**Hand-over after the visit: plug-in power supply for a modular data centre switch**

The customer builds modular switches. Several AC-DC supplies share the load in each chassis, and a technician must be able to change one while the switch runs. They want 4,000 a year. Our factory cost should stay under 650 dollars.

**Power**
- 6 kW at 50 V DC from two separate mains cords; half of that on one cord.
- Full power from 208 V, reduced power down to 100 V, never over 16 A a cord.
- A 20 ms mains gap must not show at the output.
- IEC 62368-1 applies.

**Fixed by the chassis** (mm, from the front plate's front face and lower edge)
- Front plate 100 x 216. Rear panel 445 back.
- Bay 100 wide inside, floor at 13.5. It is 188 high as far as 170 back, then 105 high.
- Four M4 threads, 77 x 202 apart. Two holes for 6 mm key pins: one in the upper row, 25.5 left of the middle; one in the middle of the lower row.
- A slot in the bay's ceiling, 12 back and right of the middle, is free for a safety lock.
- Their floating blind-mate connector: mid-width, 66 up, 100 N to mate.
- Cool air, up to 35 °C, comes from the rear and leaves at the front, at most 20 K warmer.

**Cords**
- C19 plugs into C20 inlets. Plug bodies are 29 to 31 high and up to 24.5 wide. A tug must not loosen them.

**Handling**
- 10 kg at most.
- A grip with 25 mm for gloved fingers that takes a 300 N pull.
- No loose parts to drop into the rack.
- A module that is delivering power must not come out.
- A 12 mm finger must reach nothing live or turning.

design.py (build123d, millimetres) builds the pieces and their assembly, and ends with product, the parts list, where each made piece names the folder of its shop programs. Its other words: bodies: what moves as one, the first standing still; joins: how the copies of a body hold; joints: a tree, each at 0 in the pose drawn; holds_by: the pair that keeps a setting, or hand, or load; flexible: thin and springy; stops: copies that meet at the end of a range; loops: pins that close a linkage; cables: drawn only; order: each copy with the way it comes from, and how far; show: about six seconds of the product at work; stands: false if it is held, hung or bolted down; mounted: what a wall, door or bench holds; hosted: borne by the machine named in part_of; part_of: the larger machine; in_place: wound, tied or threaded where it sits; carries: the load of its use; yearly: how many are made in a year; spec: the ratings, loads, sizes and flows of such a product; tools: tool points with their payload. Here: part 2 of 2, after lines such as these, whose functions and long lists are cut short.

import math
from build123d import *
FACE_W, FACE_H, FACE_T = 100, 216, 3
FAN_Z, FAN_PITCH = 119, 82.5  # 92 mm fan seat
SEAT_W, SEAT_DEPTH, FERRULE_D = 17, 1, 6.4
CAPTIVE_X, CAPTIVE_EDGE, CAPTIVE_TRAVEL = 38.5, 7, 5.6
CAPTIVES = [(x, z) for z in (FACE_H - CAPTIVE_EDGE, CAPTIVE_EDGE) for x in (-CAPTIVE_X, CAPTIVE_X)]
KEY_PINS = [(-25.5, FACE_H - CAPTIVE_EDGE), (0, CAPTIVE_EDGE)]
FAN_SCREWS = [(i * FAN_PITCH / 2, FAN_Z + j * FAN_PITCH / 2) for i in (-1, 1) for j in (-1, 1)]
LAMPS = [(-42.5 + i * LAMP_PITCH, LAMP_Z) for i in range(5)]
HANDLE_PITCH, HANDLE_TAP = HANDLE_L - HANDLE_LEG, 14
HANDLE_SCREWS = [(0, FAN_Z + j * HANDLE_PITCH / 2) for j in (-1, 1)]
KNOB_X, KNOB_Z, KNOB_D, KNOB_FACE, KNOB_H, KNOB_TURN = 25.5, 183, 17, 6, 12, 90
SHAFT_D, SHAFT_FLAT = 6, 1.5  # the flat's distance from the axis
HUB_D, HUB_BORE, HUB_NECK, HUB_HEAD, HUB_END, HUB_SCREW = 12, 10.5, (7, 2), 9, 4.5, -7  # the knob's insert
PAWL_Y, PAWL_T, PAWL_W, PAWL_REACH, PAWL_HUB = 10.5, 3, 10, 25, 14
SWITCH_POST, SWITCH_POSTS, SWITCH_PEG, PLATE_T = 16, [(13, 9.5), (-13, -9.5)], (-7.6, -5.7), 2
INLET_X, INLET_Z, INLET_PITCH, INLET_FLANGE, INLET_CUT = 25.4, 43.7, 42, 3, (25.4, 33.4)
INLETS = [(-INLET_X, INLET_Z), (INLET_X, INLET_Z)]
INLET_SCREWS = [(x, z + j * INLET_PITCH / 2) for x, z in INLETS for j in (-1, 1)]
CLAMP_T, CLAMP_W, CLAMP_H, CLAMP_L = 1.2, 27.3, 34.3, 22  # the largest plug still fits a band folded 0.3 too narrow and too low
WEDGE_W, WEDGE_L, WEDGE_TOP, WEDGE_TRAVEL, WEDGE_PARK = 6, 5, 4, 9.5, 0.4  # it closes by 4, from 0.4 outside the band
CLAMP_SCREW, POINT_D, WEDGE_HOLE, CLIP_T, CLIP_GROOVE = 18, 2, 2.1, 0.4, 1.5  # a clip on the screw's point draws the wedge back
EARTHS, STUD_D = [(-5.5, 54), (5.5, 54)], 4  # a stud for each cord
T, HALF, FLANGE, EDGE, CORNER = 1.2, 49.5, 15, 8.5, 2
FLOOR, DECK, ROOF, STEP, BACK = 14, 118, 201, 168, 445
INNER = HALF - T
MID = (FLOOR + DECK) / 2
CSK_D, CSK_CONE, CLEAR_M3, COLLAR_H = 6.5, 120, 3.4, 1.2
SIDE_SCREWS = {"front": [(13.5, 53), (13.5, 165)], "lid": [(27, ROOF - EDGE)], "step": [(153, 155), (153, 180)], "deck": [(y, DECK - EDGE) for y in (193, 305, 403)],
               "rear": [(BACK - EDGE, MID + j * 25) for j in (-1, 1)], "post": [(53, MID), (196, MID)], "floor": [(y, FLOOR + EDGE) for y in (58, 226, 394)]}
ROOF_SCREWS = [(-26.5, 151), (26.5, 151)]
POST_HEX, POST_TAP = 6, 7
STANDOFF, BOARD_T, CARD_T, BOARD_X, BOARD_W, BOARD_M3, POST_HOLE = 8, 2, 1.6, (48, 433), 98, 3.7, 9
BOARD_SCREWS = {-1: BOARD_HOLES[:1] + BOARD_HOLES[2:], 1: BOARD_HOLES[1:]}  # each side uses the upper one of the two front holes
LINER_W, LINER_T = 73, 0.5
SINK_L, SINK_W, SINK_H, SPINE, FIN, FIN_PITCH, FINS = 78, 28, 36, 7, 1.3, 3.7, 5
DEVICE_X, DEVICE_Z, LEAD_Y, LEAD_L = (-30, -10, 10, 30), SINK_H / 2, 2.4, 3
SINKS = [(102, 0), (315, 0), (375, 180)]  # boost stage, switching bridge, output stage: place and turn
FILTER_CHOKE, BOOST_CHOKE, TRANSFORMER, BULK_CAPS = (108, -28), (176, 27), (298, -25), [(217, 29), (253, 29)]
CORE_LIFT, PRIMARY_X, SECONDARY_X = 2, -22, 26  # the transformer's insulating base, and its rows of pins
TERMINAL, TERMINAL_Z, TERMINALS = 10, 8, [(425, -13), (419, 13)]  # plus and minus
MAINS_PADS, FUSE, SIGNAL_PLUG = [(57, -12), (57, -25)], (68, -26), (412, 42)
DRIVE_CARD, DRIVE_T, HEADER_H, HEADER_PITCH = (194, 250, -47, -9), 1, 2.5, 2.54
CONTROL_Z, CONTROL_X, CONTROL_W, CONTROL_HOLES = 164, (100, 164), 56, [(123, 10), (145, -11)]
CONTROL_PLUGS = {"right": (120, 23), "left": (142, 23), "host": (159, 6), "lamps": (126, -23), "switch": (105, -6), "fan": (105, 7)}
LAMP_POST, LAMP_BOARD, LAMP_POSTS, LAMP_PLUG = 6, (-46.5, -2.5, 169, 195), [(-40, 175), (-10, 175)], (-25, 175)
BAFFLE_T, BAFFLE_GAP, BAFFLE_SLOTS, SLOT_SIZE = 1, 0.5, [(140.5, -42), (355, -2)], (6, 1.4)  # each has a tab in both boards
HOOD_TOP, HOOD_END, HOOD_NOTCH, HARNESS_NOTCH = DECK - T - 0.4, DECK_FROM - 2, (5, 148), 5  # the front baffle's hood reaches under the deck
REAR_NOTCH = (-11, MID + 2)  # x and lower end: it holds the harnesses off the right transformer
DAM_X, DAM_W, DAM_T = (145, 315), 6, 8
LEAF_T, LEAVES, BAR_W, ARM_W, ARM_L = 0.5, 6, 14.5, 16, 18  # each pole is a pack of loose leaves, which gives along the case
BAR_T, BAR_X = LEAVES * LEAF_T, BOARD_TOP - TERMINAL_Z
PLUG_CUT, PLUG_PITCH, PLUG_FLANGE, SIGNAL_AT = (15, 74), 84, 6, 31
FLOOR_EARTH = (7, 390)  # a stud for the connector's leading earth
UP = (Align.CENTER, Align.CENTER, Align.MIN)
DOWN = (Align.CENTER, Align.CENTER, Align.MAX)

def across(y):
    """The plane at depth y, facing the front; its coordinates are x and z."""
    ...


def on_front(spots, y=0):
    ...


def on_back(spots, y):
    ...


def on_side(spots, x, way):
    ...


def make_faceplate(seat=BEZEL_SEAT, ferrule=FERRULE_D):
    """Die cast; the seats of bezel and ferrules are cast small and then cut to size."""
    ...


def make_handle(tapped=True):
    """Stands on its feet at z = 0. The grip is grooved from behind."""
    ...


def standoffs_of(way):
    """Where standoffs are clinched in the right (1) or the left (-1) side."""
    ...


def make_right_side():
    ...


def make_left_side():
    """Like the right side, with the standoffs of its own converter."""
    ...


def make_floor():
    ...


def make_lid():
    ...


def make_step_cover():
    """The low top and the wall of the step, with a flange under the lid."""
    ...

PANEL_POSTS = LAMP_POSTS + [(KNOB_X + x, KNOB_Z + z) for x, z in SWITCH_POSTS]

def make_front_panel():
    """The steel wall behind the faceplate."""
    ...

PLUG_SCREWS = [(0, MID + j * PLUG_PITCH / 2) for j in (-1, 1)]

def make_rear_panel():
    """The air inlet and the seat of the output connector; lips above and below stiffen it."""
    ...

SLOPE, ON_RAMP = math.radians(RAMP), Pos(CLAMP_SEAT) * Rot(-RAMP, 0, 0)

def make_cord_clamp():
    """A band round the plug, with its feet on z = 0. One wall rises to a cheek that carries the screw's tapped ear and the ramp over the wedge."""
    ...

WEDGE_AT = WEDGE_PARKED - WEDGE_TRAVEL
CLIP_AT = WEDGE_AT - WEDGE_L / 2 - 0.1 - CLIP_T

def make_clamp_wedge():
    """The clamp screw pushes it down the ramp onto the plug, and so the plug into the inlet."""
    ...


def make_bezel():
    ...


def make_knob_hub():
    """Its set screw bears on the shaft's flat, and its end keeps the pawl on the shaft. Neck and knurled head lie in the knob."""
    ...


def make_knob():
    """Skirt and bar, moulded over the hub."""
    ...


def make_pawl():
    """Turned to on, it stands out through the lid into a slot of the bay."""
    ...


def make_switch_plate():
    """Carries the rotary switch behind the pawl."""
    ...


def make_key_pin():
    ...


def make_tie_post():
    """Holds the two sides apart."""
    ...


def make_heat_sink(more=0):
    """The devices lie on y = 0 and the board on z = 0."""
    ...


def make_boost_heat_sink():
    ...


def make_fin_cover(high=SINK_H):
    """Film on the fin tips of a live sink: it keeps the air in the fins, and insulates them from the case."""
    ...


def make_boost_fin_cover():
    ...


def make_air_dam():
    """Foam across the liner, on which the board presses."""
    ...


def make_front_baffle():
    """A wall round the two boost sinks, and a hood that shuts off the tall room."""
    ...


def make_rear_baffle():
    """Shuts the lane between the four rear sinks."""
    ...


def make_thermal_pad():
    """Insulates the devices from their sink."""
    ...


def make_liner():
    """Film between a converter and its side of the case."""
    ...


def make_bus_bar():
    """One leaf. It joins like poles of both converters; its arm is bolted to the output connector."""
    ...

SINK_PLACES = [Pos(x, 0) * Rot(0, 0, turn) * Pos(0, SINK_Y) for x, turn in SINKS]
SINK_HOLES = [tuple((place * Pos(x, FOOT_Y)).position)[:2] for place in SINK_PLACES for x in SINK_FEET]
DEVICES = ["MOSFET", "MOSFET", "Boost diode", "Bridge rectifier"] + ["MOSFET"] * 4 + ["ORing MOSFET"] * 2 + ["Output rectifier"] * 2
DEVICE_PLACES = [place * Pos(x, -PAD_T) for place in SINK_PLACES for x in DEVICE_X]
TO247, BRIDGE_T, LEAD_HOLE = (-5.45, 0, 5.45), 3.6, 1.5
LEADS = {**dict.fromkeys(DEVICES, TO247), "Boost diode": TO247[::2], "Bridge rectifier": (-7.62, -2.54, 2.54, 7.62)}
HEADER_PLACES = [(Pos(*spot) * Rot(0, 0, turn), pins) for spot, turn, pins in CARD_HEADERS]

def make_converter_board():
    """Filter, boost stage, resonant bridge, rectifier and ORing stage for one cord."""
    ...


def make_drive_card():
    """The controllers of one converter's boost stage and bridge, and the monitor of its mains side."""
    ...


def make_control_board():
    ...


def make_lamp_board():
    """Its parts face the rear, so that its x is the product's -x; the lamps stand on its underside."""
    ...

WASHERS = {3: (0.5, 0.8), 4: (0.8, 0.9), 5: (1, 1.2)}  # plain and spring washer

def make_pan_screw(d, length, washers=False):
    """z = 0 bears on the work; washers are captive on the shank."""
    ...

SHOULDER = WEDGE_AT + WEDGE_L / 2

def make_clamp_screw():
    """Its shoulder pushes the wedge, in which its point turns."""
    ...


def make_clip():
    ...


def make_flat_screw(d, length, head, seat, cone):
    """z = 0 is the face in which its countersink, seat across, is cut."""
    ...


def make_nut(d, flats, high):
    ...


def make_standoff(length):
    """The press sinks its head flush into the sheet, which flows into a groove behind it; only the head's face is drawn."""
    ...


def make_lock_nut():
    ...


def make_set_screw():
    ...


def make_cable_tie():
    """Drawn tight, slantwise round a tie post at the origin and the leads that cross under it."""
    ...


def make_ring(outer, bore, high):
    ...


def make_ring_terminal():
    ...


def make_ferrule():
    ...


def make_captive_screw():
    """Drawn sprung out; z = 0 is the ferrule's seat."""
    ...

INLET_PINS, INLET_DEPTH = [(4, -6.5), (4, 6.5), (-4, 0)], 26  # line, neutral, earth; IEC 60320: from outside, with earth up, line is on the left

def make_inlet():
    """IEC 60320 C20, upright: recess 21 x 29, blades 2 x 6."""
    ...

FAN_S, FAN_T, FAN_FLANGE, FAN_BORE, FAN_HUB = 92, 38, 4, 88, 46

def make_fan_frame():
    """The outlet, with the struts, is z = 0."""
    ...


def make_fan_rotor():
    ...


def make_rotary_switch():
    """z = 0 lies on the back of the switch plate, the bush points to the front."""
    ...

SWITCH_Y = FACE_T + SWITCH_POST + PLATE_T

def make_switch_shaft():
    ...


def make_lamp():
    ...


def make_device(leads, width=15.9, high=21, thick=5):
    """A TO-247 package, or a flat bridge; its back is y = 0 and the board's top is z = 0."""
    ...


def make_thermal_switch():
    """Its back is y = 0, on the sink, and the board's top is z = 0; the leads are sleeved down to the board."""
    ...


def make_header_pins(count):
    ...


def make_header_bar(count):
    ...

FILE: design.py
def make_filter_choke():
    """It lies flat, under the other converter's boost sink."""
    with BuildPart() as choke:
        with Locations((0, 0, 2)):
            Cylinder(16.5, 19, align=UP)
        Hole(5)
        fillet(choke.edges().filter_by(GeomType.CIRCLE), 3)
        Box(34, 34, 2.5, align=UP)
    return choke.part


def make_boost_choke():
    with BuildPart() as choke:
        with Locations((0, 0, 2)):
            Cylinder(21, 33, align=UP)
        Hole(6)
        fillet(choke.edges().filter_by(GeomType.CIRCLE), 5)
        Cylinder(18, 2.5, align=UP)
    return choke.part

def make_transformer():
    """The core ends at the primary side of the board's barrier; only the insulating base reaches across."""
    with BuildPart() as transformer:
        with Locations((0, 0, CORE_LIFT)):
            Box(30, 44, 37, align=UP)
        with Locations((0, 0, CORE_LIFT + 5)):
            Box(30, 35, 27, align=UP, mode=Mode.SUBTRACT)
        with BuildSketch(Plane.XY.offset(CORE_LIFT + 5)):
            SlotOverall(46, 34)
        extrude(amount=27)
        with Locations(((PRIMARY_X + SECONDARY_X) / 2, 0)):
            Box(SECONDARY_X - PRIMARY_X + 8, 34, CORE_LIFT + 5, align=UP)
    return transformer.part


def make_terminal():
    with BuildPart() as terminal:
        Box(TERMINAL, TERMINAL, TERMINAL_Z + 5, align=UP)
        with Locations(Pos(0, 0, TERMINAL_Z) * Rot(0, 90, 0)):
            Hole(2)
    return terminal.part


BAR_Y = [x + TERMINAL / 2 for x, _ in TERMINALS]
PLUG_POSTS = [(ARM_L, BAR_Y[0] + BAR_T - BACK + T), (-ARM_L, BAR_Y[1] + BAR_T - BACK + T)]  # height and depth of the two power posts


def make_output_connector():
    """z = 0 lies on the inside of the rear panel. The guide pins centre the host's half 12 from home; then earth makes at 9, power at 7 and the signals at 5."""
    face = 8
    with BuildPart() as plug:
        Box(PLUG_CUT[0] + 2, PLUG_PITCH + 8, PLUG_FLANGE, align=DOWN)
        Box(PLUG_CUT[0] - 1, PLUG_CUT[1] - 1, face, align=UP)
        fillet(plug.edges().filter_by(Axis.Z), 1.5)
        for y, wide, high, deep, lead, grid in ((-SIGNAL_AT, 3.2, 3.2, 9, 1, (1, 1, 1, 1)), (0, 3.2, 14, 7, 1, (1, 19, 1, 2)), (SIGNAL_AT, 1, 1, 5, 0.5, (2.54, 2.54, 4, 3))):
            with Locations((0, y, face)), GridLocations(*grid):
                Box(wide, high, deep, align=DOWN, mode=Mode.SUBTRACT)
            with BuildSketch(Plane.XY.offset(face)), Locations((0, y)), GridLocations(*grid):
                Rectangle(wide + 2 * lead, high + 2 * lead)
            extrude(amount=-lead, taper=40, mode=Mode.SUBTRACT)
        with Locations((0, 0, face)), GridLocations(1, 44, 1, 2):
            Cylinder(2.5, 14, align=UP)
        chamfer(plug.edges().group_by(Axis.Z)[-1], 2)
        for y, z in PLUG_POSTS:
            with Locations((0, y, z)):
                Cylinder(5.5, -z, align=UP)
                Cylinder(2.5, 8.5, align=UP, mode=Mode.SUBTRACT)
        with GridLocations(1, PLUG_PITCH, 1, 2):
            Hole(1.5)
    return plug.part


# Places
def board_place(way, x, z=MID):
    """The frame of a board, or of a liner, on the right (1) or the left (-1) side."""
    return Plane((way * x, 0, z), (0, 1, 0), (-way, 0, 0)).location


WAYS = (-1, 1)
BOARDS = [board_place(way, HALF - STANDOFF) for way in WAYS]
TOPS = [place * Pos(0, 0, BOARD_T) for place in BOARDS]
SINKS_AT = [top * place for top in TOPS for place in SINK_PLACES]
DEVICES_AT = [(kind, top * place) for top in TOPS for kind, place in zip(DEVICES, DEVICE_PLACES)]
CONTROL = board_place(1, HALF - STANDOFF, CONTROL_Z)
LAMP_CARD = Plane((0, FACE_T + LAMP_POST, 0), (-1, 0, 0), (0, 1, 0)).location
CLAMPS = on_front(INLETS, -INLET_FLANGE)
KNOB = on_front([(KNOB_X, KNOB_Z)])[0]
FAN = on_back([(0, FAN_Z)], FACE_T + T)[0]
PLUG = on_back([(0, MID)], BACK - T)[0]
RAMPS = [place * ON_RAMP for place in CLAMPS]
STUDS = on_back(EARTHS, FACE_T) + [Pos(*FLOOR_EARTH, FLOOR)]
RINGS = [place * Pos(0, 0, T + 0.8) * Rot(0, 0, -90) for place in STUDS]
POSTS_Y = [y for y, _ in SIDE_SCREWS["post"]]
CASE_SCREWS = [(f"{group} {way}", place) for way in WAYS for group, spots in SIDE_SCREWS.items() for place in on_side(spots, way * HALF, way)]
CASE_SCREWS += [("roof", Pos(x, y, ROOF)) for x, y in ROOF_SCREWS]


def on_boards(spots):
    return [top * Pos(*spot) for top in TOPS for spot in spots]


def headers(count):
    return [top * place for top in TOPS for place, pins in HEADER_PLACES if pins == count]


def devices(name):
    return [place for kind, place in DEVICES_AT if kind == name]


if __name__ == "__main__":
    clamp, key_pin, post, sink, pad, liner, bar, converter = make_cord_clamp(), make_key_pin(), make_tie_post(), make_heat_sink(), make_thermal_pad(), make_liner(), make_bus_bar(), make_converter_board()
    inlet, ferrule, captive, lamp = make_inlet(), make_ferrule(), make_captive_screw(), make_lamp()
    standoff, short_standoff, long_standoff = map(make_standoff, (STANDOFF, LAMP_POST, SWITCH_POST))
    to247, diode, bridge = make_device(TO247), make_device(LEADS["Boost diode"]), make_device(LEADS["Bridge rectifier"], 22, 18.5, BRIDGE_T)
    filter_choke, boost_choke, transformer, capacitor, terminal = make_filter_choke(), make_boost_choke(), make_transformer(), make_ring(35, 0, 60), make_terminal()
    case_screw, fan_screw, key_screw = make_flat_screw(3, 5, 6, CSK_D, CSK_CONE), make_flat_screw(4, 16, 7.5, 7.7, 90), make_flat_screw(3, 8, 5.6, 5.8, 90)
    m3x10, m5x16, clamp_screw, clip = make_pan_screw(3, 10), make_pan_screw(5, 16), make_clamp_screw(), make_clip()
    m3x8, m3x12, m4x12, m5x12 = (make_pan_screw(*size, washers=True) for size in ((3, 8), (3, 12), (4, 12), (5, 12)))
    wedge, cable_tie, stud, toothed_washer, nut = make_clamp_wedge(), make_cable_tie(), make_ring(STUD_D, 0, 10), make_ring(8, 4.3, 0.8), make_nut(4, 7, 3.2)
    drive_card, header_pins, header_bar, gate_pins, gate_bar = make_drive_card(), make_header_pins(8), make_header_bar(8), make_header_pins(2), make_header_bar(2)
    boost_sink, cover, boost_cover, dam, fin_tips = make_boost_heat_sink(), make_fin_cover(), make_boost_fin_cover(), make_air_dam(), across(SINK_W + LINER_T).location
    lock_nut, ring_terminal, thermal_switch, lamps = make_lock_nut(), make_ring_terminal(), make_thermal_switch(), on_front(LAMPS, FACE_T + LAMP_POST - 2)
    assembly = Compound(children=[
        Location() * make_faceplate(),  # Faceplate-1
        Location() * make_left_side(),  # Left side-1
        Location() * make_right_side(),  # Right side-1
        Location() * make_floor(),  # Floor-1
        Location() * make_lid(),  # Lid-1
        Location() * make_step_cover(),  # Step cover-1
        Location() * make_front_panel(),  # Front panel-1
        Location() * make_rear_panel(),  # Rear panel-1
        on_front([(0, FAN_Z)])[0] * make_handle(),  # Handle-1
        *[place * m5x16 for place in on_back(HANDLE_SCREWS, FACE_T + T)],  # Handle screw
        *[place * ferrule for place in on_front(CAPTIVES, SEAT_DEPTH)],  # Ferrule
        *[place * captive for place in on_front(CAPTIVES, SEAT_DEPTH)],  # Captive screw
        *[place * key_pin for place in on_back(KEY_PINS, FACE_T)],  # Key pin
        *[place * key_screw for place in on_front(KEY_PINS)],  # Key pin screw
        KNOB * make_bezel(),  # Bezel-1
        KNOB * make_knob(),  # Knob-1
        KNOB * make_knob_hub(),  # Knob hub-1
        KNOB * Pos(0, SHAFT_FLAT + 5, HUB_SCREW) * Rot(-90, 0, 0) * make_set_screw(),  # Set screw-1
        KNOB * Pos(0, 0, -PAWL_Y - PAWL_T) * make_pawl(),  # Pawl-1

        KNOB * Pos(0, 0, -SWITCH_Y) * make_switch_plate(),  # Switch plate-1
        KNOB * Pos(0, 0, -SWITCH_Y) * make_rotary_switch(),  # Rotary switch-1
        KNOB * Pos(0, 0, -SWITCH_Y) * make_switch_shaft(),  # Switch shaft-1
        KNOB * Pos(0, 0, PLATE_T - SWITCH_Y) * make_nut(10, 14, 2),  # Switch nut-1
        *[place * long_standoff for place in on_back(PANEL_POSTS[2:], FACE_T)],  # Switch standoff
        LAMP_CARD * make_lamp_board(),  # Lamp board-1
        *[place * lamp for place in lamps[:3]],  # Green lamp
        lamps[3] * lamp,  # Red lamp-1
        lamps[4] * lamp,  # Blue lamp-1
        *[place * inlet for place in on_front(INLETS)],  # Inlet
        *[place * clamp for place in CLAMPS],  # Cord clamp
        *[place * Pos(0, 0, WEDGE_AT) * wedge for place in RAMPS],  # Clamp wedge
        *[place * clamp_screw for place in RAMPS],  # Clamp screw
        *[place * Pos(0, 0, CLIP_AT) * clip for place in RAMPS],  # Clip
        *[place * m3x10 for place in on_front(INLET_SCREWS, -INLET_FLANGE - CLAMP_T)],  # Inlet screw
        *[place * stud for place in STUDS],  # Earth stud
        *[place * Pos(0, 0, T) * toothed_washer for place in STUDS],  # Toothed washer
        *[place * ring_terminal for place in RINGS],  # Earth terminal
        *[place * Pos(0, 0, T + 1.6) * nut for place in STUDS],  # Earth nut
        FAN * make_fan_frame(),  # Fan frame-1
        FAN * make_fan_rotor(),  # Fan rotor-1
        *[place * fan_screw for place in on_front(FAN_SCREWS)],  # Fan screw
        *[place * lock_nut for place in on_back(FAN_SCREWS, FACE_T + T + FAN_FLANGE)],  # Fan nut
        *[place * standoff for way in WAYS for place in on_side(standoffs_of(way), way * HALF, -way)],  # Standoff

        *[place * short_standoff for place in on_back(LAMP_POSTS, FACE_T)],  # Lamp standoff
        *[board_place(way, INNER) * liner for way in WAYS],  # Liner
        *[board_place(way, INNER) * Pos(x, 0, LINER_T) * dam for way in WAYS for x in DAM_X],  # Air dam
        *[place * converter for place in BOARDS],  # Converter board
        *[place * header_pins for place in headers(8)],  # Header pins
        *[place * header_bar for place in headers(8)],  # Header bar
        *[place * gate_pins for place in headers(2)],  # Gate pins
        *[place * gate_bar for place in headers(2)],  # Gate bar
        *[top * Pos(0, 0, HEADER_H) * drive_card for top in TOPS],  # Drive card
        CONTROL * make_control_board(),  # Control board-1
        *[place * m3x8 for place in [top * Pos(*spot) for way, top in zip(WAYS, TOPS) for spot in BOARD_SCREWS[way]]],  # Board screw
        *[CONTROL * Pos(x, y, CARD_T) * m3x8 for x, y in CONTROL_HOLES],  # Board screw
        *[place * m3x8 for place in on_back(LAMP_POSTS, FACE_T + LAMP_POST + CARD_T) + on_back(PANEL_POSTS[2:], SWITCH_Y) + on_back(PLUG_SCREWS, BACK)],  # Board screw
        *[place * boost_sink for place in SINKS_AT[::3]],  # Boost heat sink
        *[place * sink for i, place in enumerate(SINKS_AT) if i % 3],  # Heat sink
        *[place * fin_tips * boost_cover for place in SINKS_AT[::3]],  # Boost fin cover
        *[place * fin_tips * cover for place in SINKS_AT[1::3]],  # Fin cover
        Location() * make_front_baffle(),  # Front baffle-1
        Location() * make_rear_baffle(),  # Rear baffle-1
        *[place * on_front([(0, DEVICE_Z)])[0] * pad for place in SINKS_AT],  # Thermal pad
        *[place * thermal_switch for place in SINKS_AT[::3]],  # Thermal switch
        *[board * Pos(x, y) * Rot(180, 0, 0) * m3x8 for board in BOARDS for x, y in SINK_HOLES],  # Sink screw
        *[place * bridge for place in devices("Bridge rectifier")],  # Bridge rectifier
        *[place * to247 for place in devices("MOSFET")],  # MOSFET
        *[place * diode for place in devices("Boost diode")],  # Boost diode
        *[place * to247 for place in devices("ORing MOSFET")],  # ORing MOSFET
        *[place * to247 for place in devices("Output rectifier")],  # Output rectifier
        *[place * on_front([(0, DEVICE_Z)], -BRIDGE_T if kind == "Bridge rectifier" else -5)[0] * m3x12 for kind, place in DEVICES_AT],  # Device screw
        *[place * filter_choke for place in on_boards([FILTER_CHOKE])],  # Filter choke
        *[place * boost_choke for place in on_boards([BOOST_CHOKE])],  # Boost choke
        *[place * transformer for place in on_boards([TRANSFORMER])],  # Transformer
        *[place * capacitor for place in on_boards(BULK_CAPS)],  # Bulk capacitor
        *[place * terminal for place in on_boards(TERMINALS)],  # Power terminal
        *[on_front([(0, MID)], BAR_Y[0] + BAR_T - i * LEAF_T)[0] * bar for i in range(LEAVES)],  # Bus bar
        *[on_front([(0, MID)], BAR_Y[1] + BAR_T - (i + 1) * LEAF_T)[0] * Rot(180, 0, 0) * bar for i in range(LEAVES)],  # Bus bar
        *[place * Pos(TERMINAL / 2 + BAR_T, 0, TERMINAL_Z) * Rot(0, 90, 0) * m4x12 for place in on_boards(TERMINALS)],  # Bar screw
        PLUG * make_output_connector(),  # Output connector-1
        *[PLUG * Pos(0, y, z - BAR_T) * Rot(180, 0, 0) * m5x12 for y, z in PLUG_POSTS],  # Connector bolt
        *[place * post for place in on_side(SIDE_SCREWS["post"], 0, 1)],  # Tie post
        *[Pos(0, y, MID) * Rot(0, 180 * i, 45) * cable_tie for i, y in enumerate(POSTS_Y)],  # Cable tie
        *[place * case_screw for _, place in CASE_SCREWS],  # Case screw
    ])


FRONT, REAR, LEFT, RIGHT, ABOVE, BELOW = [0, -1, 0], [0, 1, 0], [-1, 0, 0], [1, 0, 0], [0, 0, 1], [0, 0, -1]
DOWN_RAMP, UP_RAMP = ([0, way * math.cos(SLOPE), -way * math.sin(SLOPE)] for way in (1, -1))
STEEL, ZINC = "steel DC01", "zinc steel"


def copies(name, last, first=1):
    return [f"{name}-{i}" for i in range(first, last + 1)]


def put(names, way, travel):
    return {"put": [names] if isinstance(names, str) else names, "from": way, "travel": travel}


def case_screws(*groups):
    """Steps that drive the case screws of these groups, from the left and from the right."""
    steps = [put([f"Case screw-{i + 1}" for i, (key, _) in enumerate(CASE_SCREWS) if key in [f"{group} {way}" for group in groups]], [way, 0, 0], 10) for way in WAYS]
    return [step for step in steps if step["put"]]


def thread(d, start, end, male=True):
    return {"male": male, "d": d, "pitch": {3: 0.5, 4: 0.7, 5: 0.8, 10: 0.75}[d], "from": start, "to": end}


def made(folder, material, finish, **more):
    return {"folder": folder, "material": material, "finish": finish, **more}


def bought(name, material, finish, grams, *threads):
    return {"bought": name, "material": material, "finish": finish, "grams": grams, **({"threads": list(threads)} if threads else {})}


def pan_screw(d, length, finish=ZINC, washers=False):
    """Locked by its spring washer, or else by a patch on its thread."""
    name = f"pan head screw M{d} x {length}, cross recess, with " + ("captive spring and plain washer" if washers else "locking patch")
    return bought(name, "steel", finish, round(d * d * (length + 3 * d) / 180, 1), thread(d, [0, 0, 0], [0, 0, sum(WASHERS[d]) * washers - length]))


def at(place, x=0, y=0, z=0):
    return [round(v, 2) for v in (place * Pos(x, y, z)).position]


def cable(d, colour, *points):
    """points: place, direction, place, direction, ..."""
    return {"d": d, "finish": f"{colour} plastic", "through": [["case", p, way] for p, way in zip(points[::2], points[1::2])]}


DEVICE_NAMES = [f"{kind}-{[k for k, _ in DEVICES_AT[:i + 1]].count(kind)}" for i, (kind, _) in enumerate(DEVICES_AT)]


def heavy_parts(n):
    return [f"Filter choke-{n}", f"Boost choke-{n}", f"Transformer-{n}", *pairs(n, "Bulk capacitor")]


def pairs(n, *names):
    return [copy for name in names for copy in copies(name, 2 * n, 2 * n - 1)]


def leaded_parts(n):
    return heavy_parts(n) + pairs(n, "Power terminal", "Header pins", "Gate pins")


def covered(n):
    """The live sinks of one converter, each with its cover."""
    return {f"Boost heat sink-{n}": f"Boost fin cover-{n}", f"Heat sink-{2 * n - 1}": f"Fin cover-{n}"}


def side_steps(n, way, wall):
    """One side of the case with its converter; the devices are screwed to their sinks before they are soldered."""
    inward, outward, steps = [-way, 0, 0], [way, 0, 0], []
    for k, ((_, turn), sink) in enumerate(zip(SINKS, [f"Boost heat sink-{n}", *pairs(n, "Heat sink")]), 3 * n - 2):
        face = [0, 0, way if turn == 0 else -way]
        steps += [{"group": f"stage {k}", "steps": [{"put": [sink]}, put(f"Thermal pad-{k}", face, 10), put(DEVICE_NAMES[4 * k - 4:4 * k] + copies("Thermal switch", n, n) * (k == 3 * n - 2), face, 10),
                                                    put(copies("Device screw", 4 * k, 4 * k - 3), face, 15)]}, put(f"@stage {k}", inward, 60)]
    converter = [{"put": [f"Converter board-{n}"]}, *steps, put(copies("Sink screw", 6 * n, 6 * n - 5), outward, 15), put(leaded_parts(n) + pairs(n, "Header bar", "Gate bar"), inward, 75),
                 put(f"Drive card-{n}", inward, 75), put(list(covered(n).values()), [0, 0, -way], 10)]
    control = [put("Control board-1", inward, 10), put(copies("Board screw", 12, 11), inward, 10)] if way > 0 else []
    return [{"put": [wall]}, put(copies("Standoff", 5 if way < 0 else 12, 5 * n - 4), outward, 12), put(f"Liner-{n}", inward, 110), put(pairs(n, "Air dam"), inward, 20),
            {"group": f"converter {n}", "steps": converter}, put(f"@converter {n}", inward, 110), put(copies("Board screw", 5 * n, 5 * n - 4), inward, 80), *control]


RING_ENDS = [at(ring, 18.3, 0, 2) for ring in RINGS]


def mains(n, way):
    """Line, neutral and earth of one inlet; the first two are tied under the front post."""
    inlet, top, end = on_front(INLETS)[n], TOPS[n], RING_ENDS[n]
    tabs = [at(inlet, x, y, -INLET_DEPTH) for x, y in INLET_PINS]
    lane = [(way * 1.5, MID - POST_HEX / 2 - drop) for drop in (4.7, 1.6)]
    leads = [cable(3, colour, tab, REAR, [x, POSTS_Y[0] - 5, z], REAR, [x, POSTS_Y[0] + 5, z], REAR, at(top, pad[0] + 3, pad[1], 16), [way, 0, 0], at(top, *pad), [way, 0, 0])
             for colour, tab, (x, z), pad in zip(("brown", "blue"), tabs, lane, MAINS_PADS)]
    return leads + [cable(3, "green", tabs[2], REAR, [tabs[2][0], 36, 32], [0, 0, -1], [end[0], 20, 22], FRONT, end, ABOVE)]


def output_earth():
    """From the connector's leading contact to the floor's stud; its loop lets it be plugged on before the floor is closed."""
    tab, end = at(PLUG, 0, -SIGNAL_AT, -PLUG_FLANGE), RING_ENDS[2]
    return cable(3, "green", tab, FRONT, [end[0], end[1], tab[2]], FRONT, [end[0], end[1] - 9, (end[2] + tab[2]) / 2], BELOW, end, REAR)


def harness(d, i, name, *start):
    """Sleeved against the live parts: from the rear through the baffle's notch, tied over the rear post, and up through the hood to the control board."""
    (x, z), rise = [(-1.75, 4.8), (1.75, 4.8), (0, 7.7)][i], [HOOD_NOTCH[0], HOOD_NOTCH[1] + 2 + 4 * i]
    return cable(d, "grey", *start, [REAR_NOTCH[0], BAFFLE_SLOTS[1][0], REAR_NOTCH[1] + 2.5 + 4 * i], FRONT, [REAR_NOTCH[0] + x, 275, MID + z], FRONT,
                 [x, POSTS_Y[1] + 10, MID + z], FRONT, [x, 180, MID + z], FRONT, [*rise, 92], ABOVE, [*rise, DECK + 2], ABOVE, plug(name), RIGHT)


def plug(name):
    return at(CONTROL, *CONTROL_PLUGS[name], CARD_T + 7)


LAMP_NAMES = [*copies("Green lamp", 3), "Red lamp-1", "Blue lamp-1"]
CAPTIVE_TURN, CLAMP_TURN = CAPTIVE_TRAVEL / 0.7 * 360, WEDGE_TRAVEL / 0.5 * 360
CASE_FINISH = "#b4d2dc zinc steel"
FAN_NAME = "fan 92 x 38 48 V 40 W 160 CFM 480 Pa"
SWITCH_NAME = "rotary switch, 2 positions 90 deg apart, with detent and stops, 30 V 1 A, M10 bush"
HEADER_NAME, GATE_NAME = (f"short pin header 1x{pins} at 2.54, soldered at both ends" for pins in (8, 2))
CAPTIVE_NAME = "captive panel screw M4, sprung, with knurled press-in ferrule"

product = {
    "name": "Hot-swap 6 kW AC-DC power supply module",
    "yearly": 4000,
    "part_of": "modular data centre switch",
    "stands": False,
    "mounted": ["Faceplate-1"],  # the bay's rails also carry the floor
    "pieces": {
        "Faceplate": made("faceplate", "aluminium A380", "#c4c6c6 paint"),
        "Handle": made("handle", "aluminium A380", "#c4c6c6 paint", threads=[thread(5, [0, y, 0], [0, y, HANDLE_TAP], False) for y in (-HANDLE_PITCH / 2, HANDLE_PITCH / 2)]),
        "Left side": made("left_side", STEEL, CASE_FINISH),
        "Right side": made("right_side", STEEL, CASE_FINISH),
        "Floor": made("floor", STEEL, CASE_FINISH),
        "Lid": made("lid", STEEL, CASE_FINISH),
        "Step cover": made("step_cover", STEEL, CASE_FINISH),
        "Front panel": made("front_panel", STEEL, CASE_FINISH),
        "Rear panel": made("rear_panel", STEEL, CASE_FINISH),
        "Cord clamp": made("cord_clamp", STEEL, "blackened steel"),
        "Clamp wedge": made("clamp_wedge", "mild steel S235", "blackened steel"),
        "Bezel": made("bezel", "brass C360", "chrome"),
        "Knob": made("knob", "PC-ABS V0", "black plastic"),
        "Knob hub": made("knob_hub", "brass C360", "brass", threads=[thread(3, [0, HUB_D / 2, HUB_SCREW], [0, SHAFT_D / 2, HUB_SCREW], False)]),
        "Pawl": made("pawl", "steel C45", ZINC),
        "Switch plate": made("switch_plate", STEEL, ZINC),
        "Key pin": made("key_pin", "free-cutting steel 11SMnPb30", ZINC),
        "Tie post": made("tie_post", "aluminium 6061-T6", "aluminium"),
        "Heat sink": made("heat_sink", "aluminium 6063-T6", "aluminium"),
        "Boost heat sink": made("boost_heat_sink", "aluminium 6063-T6", "aluminium"),
        "Fin cover": made("fin_cover", "PC V0", "black plastic"),
        "Boost fin cover": made("boost_fin_cover", "PC V0", "black plastic"),
        "Front baffle": made("front_baffle", "PC V0", "black plastic"),
        "Rear baffle": made("rear_baffle", "PC V0", "black plastic"),
        "Air dam": made("air_dam", "foam", "black rubber"),  # a flame-retardant grade
        "Thermal pad": made("thermal_pad", "silicone", "grey rubber"),  # filled with ceramic, 3 W/m K
        "Liner": made("liner", "PC V0", "black plastic"),
        "Bus bar": made("bus_bar", "copper", "tin"),
        "Converter board": made("converter_board", "FR4", "green"),
        "Drive card": made("drive_card", "FR4", "green"),
        "Control board": made("control_board", "FR4", "green"),
        "Lamp board": made("lamp_board", "FR4", "green"),
        # A bought unit is drawn by its outside and named by its main material; springs, motor, windings and contacts are left out
        "Ferrule": bought(CAPTIVE_NAME, "steel", "nickel", 3),
        "Captive screw": bought(CAPTIVE_NAME, "steel", "stainless steel", 4, thread(4, [0, 0, SEAT_DEPTH - FACE_T], [0, 0, 4])),
        "Rotary switch": bought(SWITCH_NAME, "PA6", "black plastic", 12, thread(10, [0, 0, 0], [0, 0, 7])),
        "Switch shaft": bought(SWITCH_NAME, "brass", "nickel", 5),
        "Switch nut": bought(SWITCH_NAME, "brass", "nickel", 1.5, thread(10, [0, 0, 0], [0, 0, 2], False)),
        "Green lamp": {"bought": "LED 5", "finish": "#1c8a3c plastic"},
        "Red lamp": {"bought": "LED 5", "finish": "#8c1420 plastic"},
        "Blue lamp": {"bought": "LED 5", "finish": "#2c3c60 plastic"},
        "Inlet": bought("IEC 60320 C20 appliance inlet 16 A 250 V, screwed, 6.3 mm tabs", "PA6 V0", "black plastic", 22),
        "Fan frame": bought(FAN_NAME, "PBT-GF30 V0", "black plastic", 110),
        "Fan rotor": bought(FAN_NAME, "PBT-GF30 V0", "black plastic", 140),
        "Bridge rectifier": bought("bridge rectifier GBU 800 V 25 A, 24 W loss", "epoxy", "black plastic", 4),
        "MOSFET": bought("SiC MOSFET TO-247 900 V 65 mOhm, 12 W loss", "epoxy", "black plastic", 6),
        "Boost diode": bought("SiC diode TO-247 1200 V 20 A, 16 W loss", "epoxy", "black plastic", 6),
        "Output rectifier": bought("dual Schottky diode TO-247 150 V 80 A, 22 W loss", "epoxy", "black plastic", 6),
        "ORing MOSFET": bought("MOSFET TO-247 100 V 2 mOhm, 3 W loss", "epoxy", "black plastic", 6),
        "Thermal switch": bought("bimetal thermal switch, opens when hot, 250 V 2 A, insulated, with sleeved leads", "PBT-GF30 V0", "black plastic", 1.5),
        # Chokes, transformers, capacitors and terminals stand in the board's holes on leads that are not drawn
        "Filter choke": bought("common-mode choke 2 x 2 mH 20 A, 6 W loss", "ferrite and copper", "copper", 110),
        "Boost choke": bought("powder-core choke 200 uH 20 A, 20 W loss", "iron powder and copper", "copper", 290),
        "Transformer": bought("ferrite transformer 3 kW 4:1:1, 42 uH with 6 uH of leakage, reinforced insulation, on an insulating base, 25 W loss", "ferrite and copper", "yellow plastic", 360),
        "Bulk capacitor": bought("electrolytic capacitor 1000 uF 450 V 105 C, snap-in, 35 x 60", "aluminium", "black plastic", 90),
        "Header pins": bought(HEADER_NAME, "brass", "gold", 0.25),
        "Header bar": bought(HEADER_NAME, "PBT-GF30 V0", "black plastic", 0.15),
        "Gate pins": bought(GATE_NAME, "brass", "gold", 0.06),
        "Gate bar": bought(GATE_NAME, "PBT-GF30 V0", "black plastic", 0.04),
        "Power terminal": bought("board power terminal M4, right angle, 100 A", "brass", "tin", 9, thread(4, [-5, 0, TERMINAL_Z], [5, 0, TERMINAL_Z], False)),

        "Output connector": bought("blind-mate power connector 2 x 150 A, leading earth, 12 signal contacts, guide pins", "PBT-GF30 V0", "black plastic", 70,
                                   *[thread(5, [0, y, z], [0, y, z + 8.5], False) for y, z in PLUG_POSTS], *[thread(3, [0, z - MID, 0], [0, z - MID, -PLUG_FLANGE], False) for _, z in PLUG_SCREWS]),
        **{name: bought(f"self-clinching standoff M3 x {length}, heavy wall", "steel", ZINC, length / 8, thread(3, [0, 0, length], [0, 0, 0], False))
           for name, length in (("Standoff", STANDOFF), ("Lamp standoff", LAMP_POST), ("Switch standoff", SWITCH_POST))},
        "Earth stud": {"bought": "STUD M4x10"},
        "Toothed washer": bought("toothed lock washer DIN 6798 A 4.3", "spring steel", ZINC, 0.2),
        "Earth terminal": bought("crimp ring terminal M4, 1.5-2.5 mm2", "copper", "tin", 0.8),
        "Earth nut": {"bought": "ISO4032 M4"},
        "Fan nut": {"bought": "ISO10511 M4"},
        "Case screw": bought("thin countersunk screw M3 x 5, 120 deg, cross recess, with locking patch", "steel", "nickel", 0.35, thread(3, [0, 0, -1], [0, 0, -5])),
        "Fan screw": bought("countersunk screw DIN 965 M4 x 16", "steel", ZINC, 1.5, thread(4, [0, 0, -2], [0, 0, -16])),
        "Key pin screw": bought("countersunk screw DIN 965 M3 x 8, set with liquid thread locker", "steel", ZINC, 0.5, thread(3, [0, 0, -1.5], [0, 0, -8])),
        "Handle screw": pan_screw(5, 16),
        "Inlet screw": pan_screw(3, 10, "blackened steel"),
        "Board screw": pan_screw(3, 8, washers=True),
        "Sink screw": pan_screw(3, 8, washers=True),
        "Device screw": pan_screw(3, 12, washers=True),
        "Bar screw": pan_screw(4, 12, washers=True),
        "Connector bolt": pan_screw(5, 12, washers=True),
        "Clamp screw": bought(f"pan head thrust screw M3 x {CLAMP_SCREW}, cross recess, thread necked, point grooved for a clip", "steel", "nickel", 1.2, thread(3, [0, 0, 0], [0, 0, SHOULDER])),
        "Clip": {"bought": f"DIN6799 {CLIP_GROOVE}"},
        "Set screw": bought("socket set screw M3 x 5, flat point, with locking patch", "steel", "blackened steel", 0.2, thread(3, [0, 0, 0], [0, 0, -5])),
        "Cable tie": {**bought("cable tie 2.5 x 100, nylon, 80 N", "PA6 V0", "white plastic", 0.3), "flexible": True},
    },
    "bodies": {"case": [], "knob": ["Switch shaft-1", "Knob-1", "Knob hub-1", "Set screw-1", "Pawl-1"], "rotor": ["Fan rotor-1"],
               **{f"captive {i}": [f"Captive screw-{i}"] for i in range(1, 5)},
               **{f"clamp screw {i}": [f"Clamp screw-{i}", f"Clip-{i}"] for i in (1, 2)}, **{f"clamp wedge {i}": [f"Clamp wedge-{i}"] for i in (1, 2)}},
    "joins": [["Bezel-1", "Faceplate-1", "press"], ["Knob-1", "Knob hub-1", "overmould"], *[[f"Cable tie-{i}", f"Tie post-{i}", "tie"] for i in (1, 2)],
              *[[name, "Faceplate-1", "press"] for name in copies("Ferrule", 4)],
              # Standoffs and studs are clinched: they hold by the sheet that flows into their grooves
              *[[name, wall, "press"] for wall, names in (("Left side-1", copies("Standoff", 5)), ("Right side-1", copies("Standoff", 12, 6)), ("Floor-1", ["Earth stud-3"]),
                                                          ("Front panel-1", copies("Lamp standoff", 2) + copies("Switch standoff", 2) + copies("Earth stud", 2))) for name in names],
              ["Liner-1", "Left side-1", "glue"], ["Liner-2", "Right side-1", "glue"], *[[name, "Lamp board-1", "solder"] for name in LAMP_NAMES],
              *[[name, f"Converter board-{n}", "solder"] for n in (1, 2) for name in DEVICE_NAMES[12 * n - 12:12 * n] + leaded_parts(n)],
              *[[name, f"Converter board-{n}", "glue"] for n in (1, 2) for name in heavy_parts(n)],
              *[[cover, sink, "glue"] for n in (1, 2) for sink, cover in covered(n).items()], *[[name, f"Liner-{n}", "glue"] for n in (1, 2) for name in pairs(n, "Air dam")],
              *[[f"Thermal switch-{n}", f"{base}-{n}", how] for n in (1, 2) for base, how in (("Boost heat sink", "glue"), ("Converter board", "solder"))],
              ["Front baffle-1", "Converter board-1", "glue"], ["Rear baffle-1", "Converter board-1", "glue"],
              *[[name, f"Drive card-{n}", "solder"] for n in (1, 2) for name in pairs(n, "Header pins", "Gate pins")]],

    "joints": [{"name": "standby", "type": "hinge", "on": "case", "moves": "knob", "at": at(KNOB), "axis": REAR, "range": [0, KNOB_TURN], "holds_by": ["Switch shaft-1", "Rotary switch-1"]},
               {"name": "fan", "type": "hinge", "on": "case", "moves": "rotor", "at": at(FAN), "axis": REAR},
               # A captive screw first slides against its spring until it meets the bay's thread
               *[{"name": f"fasten {i}", "type": "screw", "on": "case", "moves": f"captive {i}", "at": [x, 0, z], "axis": REAR, "pitch": 0.7, "range": [0, CAPTIVE_TURN], "hosted": True}
                 for i, (x, z) in enumerate(CAPTIVES, 1)],
               *[{"name": f"clamp {i}", "type": "screw", "on": "case", "moves": f"clamp screw {i}", "at": at(place), "axis": DOWN_RAMP, "pitch": 0.5, "range": [-CLAMP_TURN, 0]}
                 for i, place in enumerate(RAMPS, 1)],
               *[{"name": f"wedge {i}", "type": "slide", "on": "case", "moves": f"clamp wedge {i}", "at": at(place), "axis": DOWN_RAMP} for i, place in enumerate(RAMPS, 1)]],
    "loops": [{"between": [f"clamp screw {i}", f"clamp wedge {i}"], "at": at(place), "axis": DOWN_RAMP} for i, place in enumerate(RAMPS, 1)],
    # The knob's stop at standby is inside the switch; with a cord in the inlet the wedge ends on the plug, before the screw's head seats
    "stops": [{"joint": "standby", "at": KNOB_TURN, "between": ["Pawl-1", "Lid-1"]},
              *[{"joint": f"clamp {i}", "at": end, "between": [f"{stop}-{i}", f"Cord clamp-{i}"]} for i in (1, 2) for end, stop in ((0, "Clamp screw"), (-CLAMP_TURN, "Clamp wedge"))]],
    # Fan and signal leads have 4 to 9 cores and a plug, and the inlets' leads sleeved receptacles; each is drawn as one plain cord
    "cables": [*mains(0, -1), *mains(1, 1), output_earth(),
               cable(3, "black", at(FAN, -20, 40, FAN_T - 2), REAR, plug("fan"), RIGHT),
               *[cable(1.4, "yellow", at(KNOB, x, 0, -SWITCH_Y - 19), REAR, at(CONTROL, CONTROL_PLUGS["switch"][0], CONTROL_PLUGS["switch"][1] + x / 4, CARD_T + 7), RIGHT) for x in (-5, 5)],
               cable(3.5, "grey", [LAMP_PLUG[0], FACE_T + LAMP_POST + CARD_T + 7, LAMP_PLUG[1]], REAR, plug("lamps"), RIGHT),
               *[harness(3.5, i, name, at(top, *SIGNAL_PLUG, 7), [-way, 0, 0], [way * 8, 396, MID - way * 7], FRONT) for i, (way, top, name) in enumerate(zip(WAYS, TOPS, ("left", "right")))],
               harness(3, 2, "host", at(PLUG, 0, SIGNAL_AT, -PLUG_FLANGE), FRONT, [-2, 420, MID + SIGNAL_AT], FRONT, [-2, 380, MID + 16], FRONT)],
    "order": [
        {"group": "left", "steps": side_steps(1, -1, "Left side-1")}, {"put": ["@left"]},
        {"group": "front", "steps": [
            {"put": ["Front panel-1"]}, put([*copies("Lamp standoff", 2), *copies("Switch standoff", 2), *copies("Earth stud", 2)], FRONT, 20),
            {"group": "face", "steps": [{"put": ["Faceplate-1"]}, put(["Bezel-1", *copies("Ferrule", 4), *copies("Captive screw", 4)], FRONT, 10),
                                        put(copies("Key pin", 2), REAR, 10), put(copies("Key pin screw", 2), FRONT, 12)]},
            put("@face", FRONT, 20), put("Handle-1", FRONT, 10), put(copies("Handle screw", 2), REAR, 20),
            put(copies("Inlet", 2), FRONT, 35),
            *[{"group": f"cord clamp {i}", "steps": [{"put": [f"Cord clamp-{i}"]}, put(f"Clamp wedge-{i}", DOWN_RAMP, 15), put(f"Clamp screw-{i}", UP_RAMP, 20),
                                                      put(f"Clip-{i}", LEFT, 5)]} for i in (1, 2)],
            put("@cord clamp 1", FRONT, 10), put("@cord clamp 2", FRONT, 10), put(copies("Inlet screw", 4), FRONT, 30),
            *[put(copies(name, 2), REAR, 25) for name in ("Toothed washer", "Earth terminal", "Earth nut")],
            put(["Fan frame-1", "Fan rotor-1"], REAR, 30), put(copies("Fan screw", 4), FRONT, 20),
            *[{"put": [f"Fan nut-{i}"], "path": [[0, 15, 0], [x / 2, 0, 0]]} for i, (x, _) in enumerate(FAN_SCREWS, 1)],
            {"group": "lamps", "steps": [{"put": ["Lamp board-1"]}, put(LAMP_NAMES, FRONT, 10)]}, put("@lamps", REAR, 40),
            {"group": "switch", "steps": [{"put": ["Switch plate-1"]}, put(["Rotary switch-1", "Switch shaft-1"], REAR, 30), put("Switch nut-1", FRONT, 30), put("Pawl-1", FRONT, 20)]},
            {"group": "knob", "steps": [{"put": ["Knob hub-1"]}, put("Knob-1", FRONT, 10)]},
            put("@switch", REAR, 45), put("@knob", FRONT, 20), put("Set screw-1", ABOVE, 10), put(copies("Board screw", 16, 13), REAR, 25)]},
        put("@front", FRONT, 60), put(copies("Tie post", 2), RIGHT, 110), case_screws("front", "post")[0], put(["Front baffle-1", "Rear baffle-1"], RIGHT, 100),
        {"group": "right", "steps": side_steps(2, 1, "Right side-1")}, put("@right", RIGHT, 100), case_screws("front", "post")[1],
        {"put": copies("Cable tie", 2), "in_place": "tied"},
        {"group": "output", "steps": [{"put": ["Output connector-1"]}, *[put(leaf, FRONT, 15) for leaf in copies("Bus bar", 2 * LEAVES)], put(copies("Connector bolt", 2), FRONT, 15)]},
        put("@output", REAR, 30), put(copies("Bar screw", 4), REAR, 25), put("Rear panel-1", REAR, 30), put(copies("Board screw", 18, 17), REAR, 10), *case_screws("rear"),
        {"group": "floor", "steps": [{"put": ["Floor-1"]}, put("Earth stud-3", BELOW, 20), *[put(f"{name}-3", ABOVE, 25) for name in ("Toothed washer", "Earth terminal", "Earth nut")]]},
        {"put": ["@floor"], "path": [[0, 0, -3], [0, 20, 0], [0, 0, -30]]}, *case_screws("floor"), put("Step cover-1", ABOVE, 100), *case_screws("deck", "step"),
        {"put": ["Lid-1"], "path": [[0, 0, 3], [0, 20, 0], [0, 0, 30]]}, *case_screws("lid"), put(copies("Case screw", len(CASE_SCREWS), len(CASE_SCREWS) - 1), ABOVE, 10)],
    "show": [{"move": {f"fasten {i}": CAPTIVE_TURN for i in range(1, 5)}, "seconds": 1.5}, *[{"move": {"clamp 1": turn, "clamp 2": turn}, "seconds": 0.75} for turn in (-CLAMP_TURN, -CLAMP_TURN / 2)],
             {"move": {"standby": KNOB_TURN}, "seconds": 1},
             {"light": True, "seconds": 0.5}, {"move": {"fan": 2160}, "seconds": 3, "steady": True}],
    "carries": [{"on": ["Handle-1"], "newtons": 320, "way": FRONT}],
    "spec": {"size": [FACE_W, None, FACE_H], "grams": 8200, "volts": 230, "watts": 6000,
             "mates": [["Inlet-1", "C20"], ["Front panel-1", "fan 92 seat"]],
             "swap": {"pull": FRONT, "grip": "Handle-1", "release": "standby", "tools": True, "undo": copies("Captive screw", 4)},
             "air": {"in": REAR, "watts": 520, "rise": 20}, "amps": dict.fromkeys(copies("Bus bar", 2 * LEAVES), 120 / LEAVES),
             "live": {sink: 400 for n in (1, 2) for sink in covered(n)}, "loads": [{"on": "Output connector-1", "newtons": 100, "way": FRONT}]},
}
